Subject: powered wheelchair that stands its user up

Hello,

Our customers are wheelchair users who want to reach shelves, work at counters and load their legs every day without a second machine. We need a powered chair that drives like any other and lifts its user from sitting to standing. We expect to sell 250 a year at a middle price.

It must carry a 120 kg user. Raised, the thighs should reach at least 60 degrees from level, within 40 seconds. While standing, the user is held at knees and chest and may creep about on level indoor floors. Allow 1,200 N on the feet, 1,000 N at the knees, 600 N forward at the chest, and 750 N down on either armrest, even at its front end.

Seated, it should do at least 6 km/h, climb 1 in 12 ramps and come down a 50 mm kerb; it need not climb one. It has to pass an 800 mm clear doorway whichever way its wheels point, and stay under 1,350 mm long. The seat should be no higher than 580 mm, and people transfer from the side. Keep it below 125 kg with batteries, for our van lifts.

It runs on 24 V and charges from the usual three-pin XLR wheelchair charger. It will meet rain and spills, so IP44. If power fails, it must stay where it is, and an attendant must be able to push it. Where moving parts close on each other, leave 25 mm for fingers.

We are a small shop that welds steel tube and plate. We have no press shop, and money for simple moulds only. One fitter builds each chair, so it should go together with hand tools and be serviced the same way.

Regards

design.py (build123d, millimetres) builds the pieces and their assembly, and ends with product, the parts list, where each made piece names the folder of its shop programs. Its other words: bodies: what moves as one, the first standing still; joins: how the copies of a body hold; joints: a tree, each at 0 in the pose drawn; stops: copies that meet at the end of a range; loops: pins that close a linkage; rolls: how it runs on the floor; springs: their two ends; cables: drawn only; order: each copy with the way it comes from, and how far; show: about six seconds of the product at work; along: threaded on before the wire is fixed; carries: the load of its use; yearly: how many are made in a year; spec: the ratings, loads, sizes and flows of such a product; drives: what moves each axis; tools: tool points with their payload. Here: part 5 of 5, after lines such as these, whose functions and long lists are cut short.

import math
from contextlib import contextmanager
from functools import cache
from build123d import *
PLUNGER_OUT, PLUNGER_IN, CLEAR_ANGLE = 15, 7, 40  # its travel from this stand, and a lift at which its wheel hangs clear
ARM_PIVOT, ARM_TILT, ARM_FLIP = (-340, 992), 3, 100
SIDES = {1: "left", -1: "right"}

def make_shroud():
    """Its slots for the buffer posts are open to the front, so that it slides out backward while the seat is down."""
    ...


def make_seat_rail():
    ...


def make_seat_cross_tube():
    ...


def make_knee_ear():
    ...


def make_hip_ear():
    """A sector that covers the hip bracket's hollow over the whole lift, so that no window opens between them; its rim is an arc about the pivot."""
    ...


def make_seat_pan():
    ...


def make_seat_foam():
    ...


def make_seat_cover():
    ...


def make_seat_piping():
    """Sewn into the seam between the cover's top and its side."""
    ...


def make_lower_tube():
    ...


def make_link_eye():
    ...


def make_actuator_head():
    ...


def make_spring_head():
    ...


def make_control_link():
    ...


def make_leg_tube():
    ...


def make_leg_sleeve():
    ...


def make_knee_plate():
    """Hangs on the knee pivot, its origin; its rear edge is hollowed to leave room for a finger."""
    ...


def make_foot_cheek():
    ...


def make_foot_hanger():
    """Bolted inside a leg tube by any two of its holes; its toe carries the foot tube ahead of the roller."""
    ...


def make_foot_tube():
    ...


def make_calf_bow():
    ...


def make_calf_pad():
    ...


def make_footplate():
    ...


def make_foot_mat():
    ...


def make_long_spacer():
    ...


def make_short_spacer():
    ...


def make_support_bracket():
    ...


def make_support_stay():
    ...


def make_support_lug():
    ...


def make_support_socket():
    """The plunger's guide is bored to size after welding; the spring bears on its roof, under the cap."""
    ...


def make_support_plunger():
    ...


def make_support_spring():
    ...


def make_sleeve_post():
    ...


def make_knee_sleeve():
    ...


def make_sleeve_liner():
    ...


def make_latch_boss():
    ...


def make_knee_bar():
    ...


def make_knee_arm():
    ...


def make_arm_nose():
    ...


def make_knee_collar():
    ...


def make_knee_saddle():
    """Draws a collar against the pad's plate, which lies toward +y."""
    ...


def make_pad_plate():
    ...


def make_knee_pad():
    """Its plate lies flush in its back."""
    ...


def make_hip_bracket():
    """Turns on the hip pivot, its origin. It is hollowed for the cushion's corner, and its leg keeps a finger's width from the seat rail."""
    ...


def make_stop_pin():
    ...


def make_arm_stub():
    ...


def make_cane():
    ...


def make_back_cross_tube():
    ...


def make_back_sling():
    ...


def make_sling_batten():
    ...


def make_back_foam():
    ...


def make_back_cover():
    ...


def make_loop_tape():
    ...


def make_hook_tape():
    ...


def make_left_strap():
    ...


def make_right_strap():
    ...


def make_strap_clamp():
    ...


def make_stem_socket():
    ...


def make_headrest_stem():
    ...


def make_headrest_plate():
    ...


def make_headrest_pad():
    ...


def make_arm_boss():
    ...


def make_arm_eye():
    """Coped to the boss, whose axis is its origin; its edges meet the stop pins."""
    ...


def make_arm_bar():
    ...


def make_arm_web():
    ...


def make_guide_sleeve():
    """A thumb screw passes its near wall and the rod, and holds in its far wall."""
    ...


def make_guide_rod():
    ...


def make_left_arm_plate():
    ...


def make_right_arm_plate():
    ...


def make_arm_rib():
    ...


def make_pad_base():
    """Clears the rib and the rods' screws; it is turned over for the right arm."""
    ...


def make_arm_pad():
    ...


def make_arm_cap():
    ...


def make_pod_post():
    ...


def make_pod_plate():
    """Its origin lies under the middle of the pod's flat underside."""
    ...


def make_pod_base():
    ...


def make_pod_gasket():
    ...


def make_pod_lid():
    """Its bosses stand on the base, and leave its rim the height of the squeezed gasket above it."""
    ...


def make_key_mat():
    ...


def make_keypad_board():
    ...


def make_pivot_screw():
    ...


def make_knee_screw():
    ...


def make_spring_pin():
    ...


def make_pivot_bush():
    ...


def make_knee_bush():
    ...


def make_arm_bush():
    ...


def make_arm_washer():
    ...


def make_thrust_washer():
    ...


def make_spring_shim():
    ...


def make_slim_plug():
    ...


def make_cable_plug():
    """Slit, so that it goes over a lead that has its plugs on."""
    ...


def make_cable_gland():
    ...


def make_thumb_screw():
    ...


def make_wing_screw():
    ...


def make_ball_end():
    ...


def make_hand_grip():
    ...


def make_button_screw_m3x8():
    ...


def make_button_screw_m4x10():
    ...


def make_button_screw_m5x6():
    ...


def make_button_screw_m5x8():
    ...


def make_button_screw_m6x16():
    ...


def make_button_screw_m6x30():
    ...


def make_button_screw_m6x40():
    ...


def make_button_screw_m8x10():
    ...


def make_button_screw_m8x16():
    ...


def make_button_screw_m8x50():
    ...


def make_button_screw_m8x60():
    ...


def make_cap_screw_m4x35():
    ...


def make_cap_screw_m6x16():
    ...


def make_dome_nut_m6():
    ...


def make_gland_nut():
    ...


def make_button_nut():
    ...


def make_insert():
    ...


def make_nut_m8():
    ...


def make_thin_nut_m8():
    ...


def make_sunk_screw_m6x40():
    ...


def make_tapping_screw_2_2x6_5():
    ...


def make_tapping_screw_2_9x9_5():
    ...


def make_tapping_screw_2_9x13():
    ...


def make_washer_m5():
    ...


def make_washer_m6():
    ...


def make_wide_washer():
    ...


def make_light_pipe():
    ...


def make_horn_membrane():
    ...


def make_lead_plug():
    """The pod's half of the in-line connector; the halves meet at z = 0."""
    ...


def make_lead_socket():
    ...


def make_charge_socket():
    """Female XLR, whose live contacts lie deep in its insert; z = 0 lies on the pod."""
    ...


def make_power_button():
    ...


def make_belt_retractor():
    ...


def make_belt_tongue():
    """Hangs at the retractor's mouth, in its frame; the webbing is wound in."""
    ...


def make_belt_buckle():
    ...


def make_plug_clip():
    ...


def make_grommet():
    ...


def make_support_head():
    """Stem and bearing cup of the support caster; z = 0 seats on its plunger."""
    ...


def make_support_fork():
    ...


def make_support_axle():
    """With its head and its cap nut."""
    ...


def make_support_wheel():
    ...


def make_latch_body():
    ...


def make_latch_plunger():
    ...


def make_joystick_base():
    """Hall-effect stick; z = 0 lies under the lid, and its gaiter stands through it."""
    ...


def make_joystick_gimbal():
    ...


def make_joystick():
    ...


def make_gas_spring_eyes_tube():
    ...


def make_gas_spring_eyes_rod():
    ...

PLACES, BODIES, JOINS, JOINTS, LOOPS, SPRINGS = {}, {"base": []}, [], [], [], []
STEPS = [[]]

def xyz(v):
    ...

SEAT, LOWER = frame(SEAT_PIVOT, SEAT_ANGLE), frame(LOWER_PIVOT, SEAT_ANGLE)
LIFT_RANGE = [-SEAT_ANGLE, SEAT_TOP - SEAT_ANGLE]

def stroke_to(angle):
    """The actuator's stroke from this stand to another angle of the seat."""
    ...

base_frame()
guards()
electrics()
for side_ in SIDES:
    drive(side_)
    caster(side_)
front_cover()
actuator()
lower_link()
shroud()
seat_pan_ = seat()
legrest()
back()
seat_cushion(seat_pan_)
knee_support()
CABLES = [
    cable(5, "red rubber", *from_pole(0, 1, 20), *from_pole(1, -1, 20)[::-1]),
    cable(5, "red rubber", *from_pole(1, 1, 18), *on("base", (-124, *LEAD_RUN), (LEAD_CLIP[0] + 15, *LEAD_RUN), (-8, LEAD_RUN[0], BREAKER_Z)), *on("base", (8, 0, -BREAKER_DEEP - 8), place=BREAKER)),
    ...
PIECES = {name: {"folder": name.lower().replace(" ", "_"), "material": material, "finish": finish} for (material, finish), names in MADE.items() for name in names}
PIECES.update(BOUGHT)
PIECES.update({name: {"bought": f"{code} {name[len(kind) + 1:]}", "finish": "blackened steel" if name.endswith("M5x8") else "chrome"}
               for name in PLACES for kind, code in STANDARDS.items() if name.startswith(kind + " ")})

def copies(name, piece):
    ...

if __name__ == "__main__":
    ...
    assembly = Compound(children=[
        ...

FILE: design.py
        *copies("Actuator head", make_actuator_head()),  # Actuator head
        *copies("Spring head", make_spring_head()),  # Spring head
        *copies("Lower tube", make_lower_tube()),  # Lower tube
        *copies("Link eye", make_link_eye()),  # Link eye
        *copies("Pivot bush", make_pivot_bush()),  # Pivot bush
        *copies("Slim plug", make_slim_plug()),  # Slim plug
        *copies("Cable plug", make_cable_plug()),  # Cable plug
        *copies("Thrust washer", make_thrust_washer()),  # Thrust washer
        *copies("Pivot screw", make_pivot_screw()),  # Pivot screw
        *copies("Nut M8", make_nut_m8()),  # Nut M8
        *copies("Gas spring rod", make_gas_spring_eyes_rod()),  # Gas spring rod
        *copies("Gas spring tube", make_gas_spring_eyes_tube()),  # Gas spring tube
        *copies("Spring shim", make_spring_shim()),  # Spring shim
        *copies("Spring pin", make_spring_pin()),  # Spring pin
        *copies("Shroud", make_shroud()),  # Shroud
        *copies("Seat rail", make_seat_rail()),  # Seat rail
        *copies("Seat cross tube", make_seat_cross_tube()),  # Seat cross tube
        *copies("Knee ear", make_knee_ear()),  # Knee ear
        *copies("Hip ear", make_hip_ear()),  # Hip ear
        *copies("Seat pan", make_seat_pan()),  # Seat pan
        *copies("Calf bow", make_calf_bow()),  # Calf bow
        *copies("Leg tube", make_leg_tube()),  # Leg tube

        *copies("Leg sleeve", make_leg_sleeve()),  # Leg sleeve
        *copies("Foot cheek", make_foot_cheek()),  # Foot cheek
        *copies("Knee plate", make_knee_plate()),  # Knee plate
        *copies("Sleeve post", make_sleeve_post()),  # Sleeve post
        *copies("Knee sleeve", make_knee_sleeve()),  # Knee sleeve
        *copies("Latch boss", make_latch_boss()),  # Latch boss
        *copies("Calf pad", make_calf_pad()),  # Calf pad
        *copies("Knee bush", make_knee_bush()),  # Knee bush
        *copies("Sleeve liner", make_sleeve_liner()),  # Sleeve liner
        *copies("Long spacer", make_long_spacer()),  # Long spacer
        *copies("Short spacer", make_short_spacer()),  # Short spacer
        *copies("Support stay", make_support_stay()),  # Support stay
        *copies("Support bracket", make_support_bracket()),  # Support bracket
        *copies("Button screw M8x60", make_button_screw_m8x60()),  # Button screw M8x60
        *copies("Button screw M8x50", make_button_screw_m8x50()),  # Button screw M8x50
        *copies("Support lug", make_support_lug()),  # Support lug
        *copies("Support socket", make_support_socket()),  # Support socket
        *copies("Support spring", make_support_spring()),  # Support spring
        *copies("Support plunger", make_support_plunger()),  # Support plunger
        *copies("Washer M5", make_washer_m5()),  # Washer M5
        *copies("Button screw M5x6", make_button_screw_m5x6()),  # Button screw M5x6
        *copies("Support head", make_support_head()),  # Support head
        *copies("Support fork", make_support_fork()),  # Support fork
        *copies("Support axle", make_support_axle()),  # Support axle
        *copies("Support wheel", make_support_wheel()),  # Support wheel
        *copies("Washer M6", make_washer_m6()),  # Washer M6
        *copies("Cap screw M6x16", make_cap_screw_m6x16()),  # Cap screw M6x16
        *copies("Foot tube", make_foot_tube()),  # Foot tube
        *copies("Foot hanger", make_foot_hanger()),  # Foot hanger
        *copies("Footplate", make_footplate()),  # Footplate
        *copies("Sunk screw M6x40", make_sunk_screw_m6x40()),  # Sunk screw M6x40
        *copies("Foot mat", make_foot_mat()),  # Foot mat
        *copies("Button screw M6x40", make_button_screw_m6x40()),  # Button screw M6x40
        *copies("Dome nut M6", make_dome_nut_m6()),  # Dome nut M6
        *copies("Control link", make_control_link()),  # Control link
        *copies("Knee screw", make_knee_screw()),  # Knee screw
        *copies("Thin nut M8", make_thin_nut_m8()),  # Thin nut M8
        *copies("Cane", make_cane()),  # Cane
        *copies("Back cross tube", make_back_cross_tube()),  # Back cross tube
        *copies("Stem socket", make_stem_socket()),  # Stem socket
        *copies("Hip bracket", make_hip_bracket()),  # Hip bracket
        *copies("Stop pin", make_stop_pin()),  # Stop pin
        *copies("Arm stub", make_arm_stub()),  # Arm stub
        *copies("Hand grip", make_hand_grip()),  # Hand grip
        *copies("Grommet", make_grommet()),  # Grommet
        *copies("Belt retractor", make_belt_retractor()),  # Belt retractor
        *copies("Belt tongue", make_belt_tongue()),  # Belt tongue
        *copies("Button screw M8x10", make_button_screw_m8x10()),  # Button screw M8x10
        *copies("Belt buckle", make_belt_buckle()),  # Belt buckle
        *copies("Arm bar", make_arm_bar()),  # Arm bar
        *copies("Arm boss", make_arm_boss()),  # Arm boss
        *copies("Arm eye", make_arm_eye()),  # Arm eye
        *copies("Arm web", make_arm_web()),  # Arm web
        *copies("Guide sleeve", make_guide_sleeve()),  # Guide sleeve
        *copies("Arm bush", make_arm_bush()),  # Arm bush
        *copies("Left arm plate", make_left_arm_plate()),  # Left arm plate
        *copies("Arm rib", make_arm_rib()),  # Arm rib
        *copies("Guide rod", make_guide_rod()),  # Guide rod
        *copies("Button screw M6x16", make_button_screw_m6x16()),  # Button screw M6x16
        *copies("Pad base", make_pad_base()),  # Pad base
        *copies("Arm pad", make_arm_pad()),  # Arm pad
        *copies("Arm cap", make_arm_cap()),  # Arm cap
        *copies("Wide washer", make_wide_washer()),  # Wide washer
        *copies("Button screw M5x8", make_button_screw_m5x8()),  # Button screw M5x8
        *copies("Ball end", make_ball_end()),  # Ball end
        *copies("Thumb screw", make_thumb_screw()),  # Thumb screw
        *copies("Arm washer", make_arm_washer()),  # Arm washer
        *copies("Button screw M8x16", make_button_screw_m8x16()),  # Button screw M8x16
        *copies("Right arm plate", make_right_arm_plate()),  # Right arm plate
        *copies("Pod base", make_pod_base()),  # Pod base
        *copies("Insert", make_insert()),  # Insert
        *copies("Cable gland", make_cable_gland()),  # Cable gland
        *copies("Gland nut", make_gland_nut()),  # Gland nut
        *copies("Charge socket", make_charge_socket()),  # Charge socket
        *copies("Tapping screw 2.9x9.5", make_tapping_screw_2_9x9_5()),  # Tapping screw 2.9x9.5
        *copies("Pod gasket", make_pod_gasket()),  # Pod gasket
        *copies("Pod lid", make_pod_lid()),  # Pod lid
        *copies("Light pipe", make_light_pipe()),  # Light pipe
        *copies("Horn membrane", make_horn_membrane()),  # Horn membrane
        *copies("Power button", make_power_button()),  # Power button
        *copies("Button nut", make_button_nut()),  # Button nut
        *copies("Joystick base", make_joystick_base()),  # Joystick base
        *copies("Joystick gimbal", make_joystick_gimbal()),  # Joystick gimbal
        *copies("Joystick", make_joystick()),  # Joystick
        *copies("Button screw M3x8", make_button_screw_m3x8()),  # Button screw M3x8
        *copies("Key mat", make_key_mat()),  # Key mat
        *copies("Keypad board", make_keypad_board()),  # Keypad board
        *copies("Tapping screw 2.2x6.5", make_tapping_screw_2_2x6_5()),  # Tapping screw 2.2x6.5
        *copies("Tapping screw 2.9x13", make_tapping_screw_2_9x13()),  # Tapping screw 2.9x13
        *copies("Pod plate", make_pod_plate()),  # Pod plate
        *copies("Pod post", make_pod_post()),  # Pod post
        *copies("Button screw M4x10", make_button_screw_m4x10()),  # Button screw M4x10
        *copies("Wing screw", make_wing_screw()),  # Wing screw
        *copies("Lead plug", make_lead_plug()),  # Lead plug
        *copies("Lead socket", make_lead_socket()),  # Lead socket
        *copies("Plug clip", make_plug_clip()),  # Plug clip
        *copies("Back sling", make_back_sling()),  # Back sling
        *copies("Sling batten", make_sling_batten()),  # Sling batten
        *copies("Back foam", make_back_foam()),  # Back foam
        *copies("Back cover", make_back_cover()),  # Back cover
        *copies("Left strap", make_left_strap()),  # Left strap
        *copies("Loop tape", make_loop_tape()),  # Loop tape
        *copies("Strap clamp", make_strap_clamp()),  # Strap clamp
        *copies("Right strap", make_right_strap()),  # Right strap
        *copies("Hook tape", make_hook_tape()),  # Hook tape
        *copies("Headrest stem", make_headrest_stem()),  # Headrest stem
        *copies("Headrest plate", make_headrest_plate()),  # Headrest plate
        *copies("Headrest pad", make_headrest_pad()),  # Headrest pad
        *copies("Seat foam", make_seat_foam()),  # Seat foam
        *copies("Seat cover", make_seat_cover()),  # Seat cover
        *copies("Seat piping", make_seat_piping()),  # Seat piping
        *copies("Knee bar", make_knee_bar()),  # Knee bar
        *copies("Knee collar", make_knee_collar()),  # Knee collar
        *copies("Pad plate", make_pad_plate()),  # Pad plate
        *copies("Knee saddle", make_knee_saddle()),  # Knee saddle
        *copies("Cap screw M4x35", make_cap_screw_m4x35()),  # Cap screw M4x35
        *copies("Knee pad", make_knee_pad()),  # Knee pad
        *copies("Knee arm", make_knee_arm()),  # Knee arm
        *copies("Arm nose", make_arm_nose()),  # Arm nose
        *copies("Button screw M6x30", make_button_screw_m6x30()),  # Button screw M6x30
        *copies("Latch body", make_latch_body()),  # Latch body
        *copies("Latch plunger", make_latch_plunger()),  # Latch plunger
    ])

product = {
    "name": "Powered standing wheelchair",
    "yearly": 250,
    "pieces": PIECES,
    "bodies": BODIES,
    "joins": JOINS,
    "joints": JOINTS,
    "loops": LOOPS,
    "springs": SPRINGS,
    "stops": [{"joint": "lift", "at": LIFT_RANGE[0], "between": ["Lower tube-1", "Rubber buffer-1"]}]
    + [{"joint": f"{side} armrest", "at": at, "between": [f"Arm eye-{k + 1}", f"Stop pin-{2 * k + n}"]} for k, side in enumerate(SIDES.values()) for n, at in ((1, 0), (2, -ARM_FLIP))],
    "drives": [{"joint": f"{side} wheel", "by": [f"{side.title()} gearbox-1", f"Drive shaft-{k + 1}"], "rated": 25, "peak": 60, "speed": 636, "brake": True} for k, side in enumerate(SIDES.values())]
    + [{"joint": "actuator", "by": ["Actuator housing-1", "Actuator rod-1"], "rated": 6000, "peak": 6000, "speed": 5, "brake": True}],
    "tools": [{"on": "Seat pan-1", "at": xyz((SEAT * Pos(0, 300, 0)).position), "payload_kg": 120}],
    "rolls": {"along": [0, -1, 0], "wheels": [[f"{side} {wheel}", f"{tyre_} tyre-{k + 1}"] for wheel, tyre_ in (("wheel", "Drive"), ("caster wheel", "Caster")) for k, side in enumerate(SIDES.values())]},
    # Battery rail: two 12 V 40 Ah batteries in series, 6 mm2, through the 50 A thermal breaker to the power board; 80 A for ten seconds. Switched off, it feeds only the charger socket.
    # Stop button: the pod's latching on/off button passes the battery to the bus's ON core. ON alone feeds the main relay's coil, both 5 V rails and the seat sensor.
    # Drive rail: behind the 70 A main relay; it feeds the three bridges and both brakes. A watchdog opens the relay, bars the bridges and sets the brakes if the controller stops toggling it.
    # 5 V rails: a switching regulator on each board, behind a diode against a reversed battery, 0.1 A, for the controllers, the bus and the joystick. Each controller measures the battery, for the gauge and to bar standing under 23 V.
    # Left and right motor: two integrated half bridges each, 18 A, 44 A peak, by 2 x 4 mm2. Actuator: two more, 6 A, by a 10 A fuse and 2 x 1 mm2; its end switches are inside it.
    # Each half bridge reports and limits its own current. The motors' bridges give their heat through vias and a gap pad to the module plate and the tray.
    # Brakes: a 1 A fuse and a low-side switch each, and the watchdog's switch in series, 0.5 A, by 2 x 0.5 mm2 from the motors' plugs; they fall in without current.
    # Freewheel: each release lever's switch opens its brake's circuit. The power board tests both circuits before each move, and bars driving and rising if one is open.
    # Seat sensor: 24 V by a 1 A fuse, and two opposed inputs of the power board, by four cores. Off its seat, or if the two agree, the chair only creeps.
    # An accelerometer on that board bars standing, and driving raised, beyond 3 degrees, and halves the speed downhill.
    # Joystick: each axis has two opposed outputs, pulled down on the keypad board. If one leaves 0.5 to 4.5 V, or they don't add up to 5 V, the chair stops.
    # Horn: a sounder on the keypad board, by its own key; it also warns of tilt, low voltage and faults. Lamps show battery, speed and mode.
    # Pod: the battery by a 5 A resettable fuse, ground, ON and the serial bus, by five cores with in-line plugs; joystick, button and charger socket (4 A, XLR: 1 plus, 2 minus, 3 inhibit) plug into the keypad board.
    # The bus has a 24 V TVS array at its socket on each board.
    "cables": CABLES,
    "order": STEPS[0],
    "show": [{"move": {"stick ahead": 15}, "seconds": 0.3},
             {"move": {"actuator": stroke_to(CLEAR_ANGLE), **{f"{side} support plunger": -PLUNGER_OUT for side in SIDES.values()}}, "seconds": 0.8, "steady": True},
             {"move": {"actuator": stroke_to(0)}, "seconds": 1.1, "steady": True},
             {"move": {"roll": 500}, "seconds": 1.5},
             {"move": {"actuator": stroke_to(CLEAR_ANGLE)}, "seconds": 1.1, "steady": True},
             {"move": {"actuator": 0, **{f"{side} support plunger": 0 for side in SIDES.values()}}, "seconds": 0.8, "steady": True},
             {"move": {"stick ahead": 0}, "seconds": 0.3}],
    "carries": [{"on": ["Footplate-1"], "newtons": 1200}, {"on": ["Left arm plate-1"], "newtons": 750}, {"on": ["Right arm plate-1"], "newtons": 750},
                {"on": ["Pad plate-1", "Pad plate-2"], "newtons": 1000, "way": [0, -1, 0]}, {"on": ["Strap clamp-1", "Strap clamp-2"], "newtons": 600, "way": [0, -1, 0]},
                {"on": ["Sling batten-1", "Sling batten-2"], "newtons": 600, "way": [0, 1, 0]}],
    "spec": {"grams": 112000, "volts": 24, "ip": 44},
}
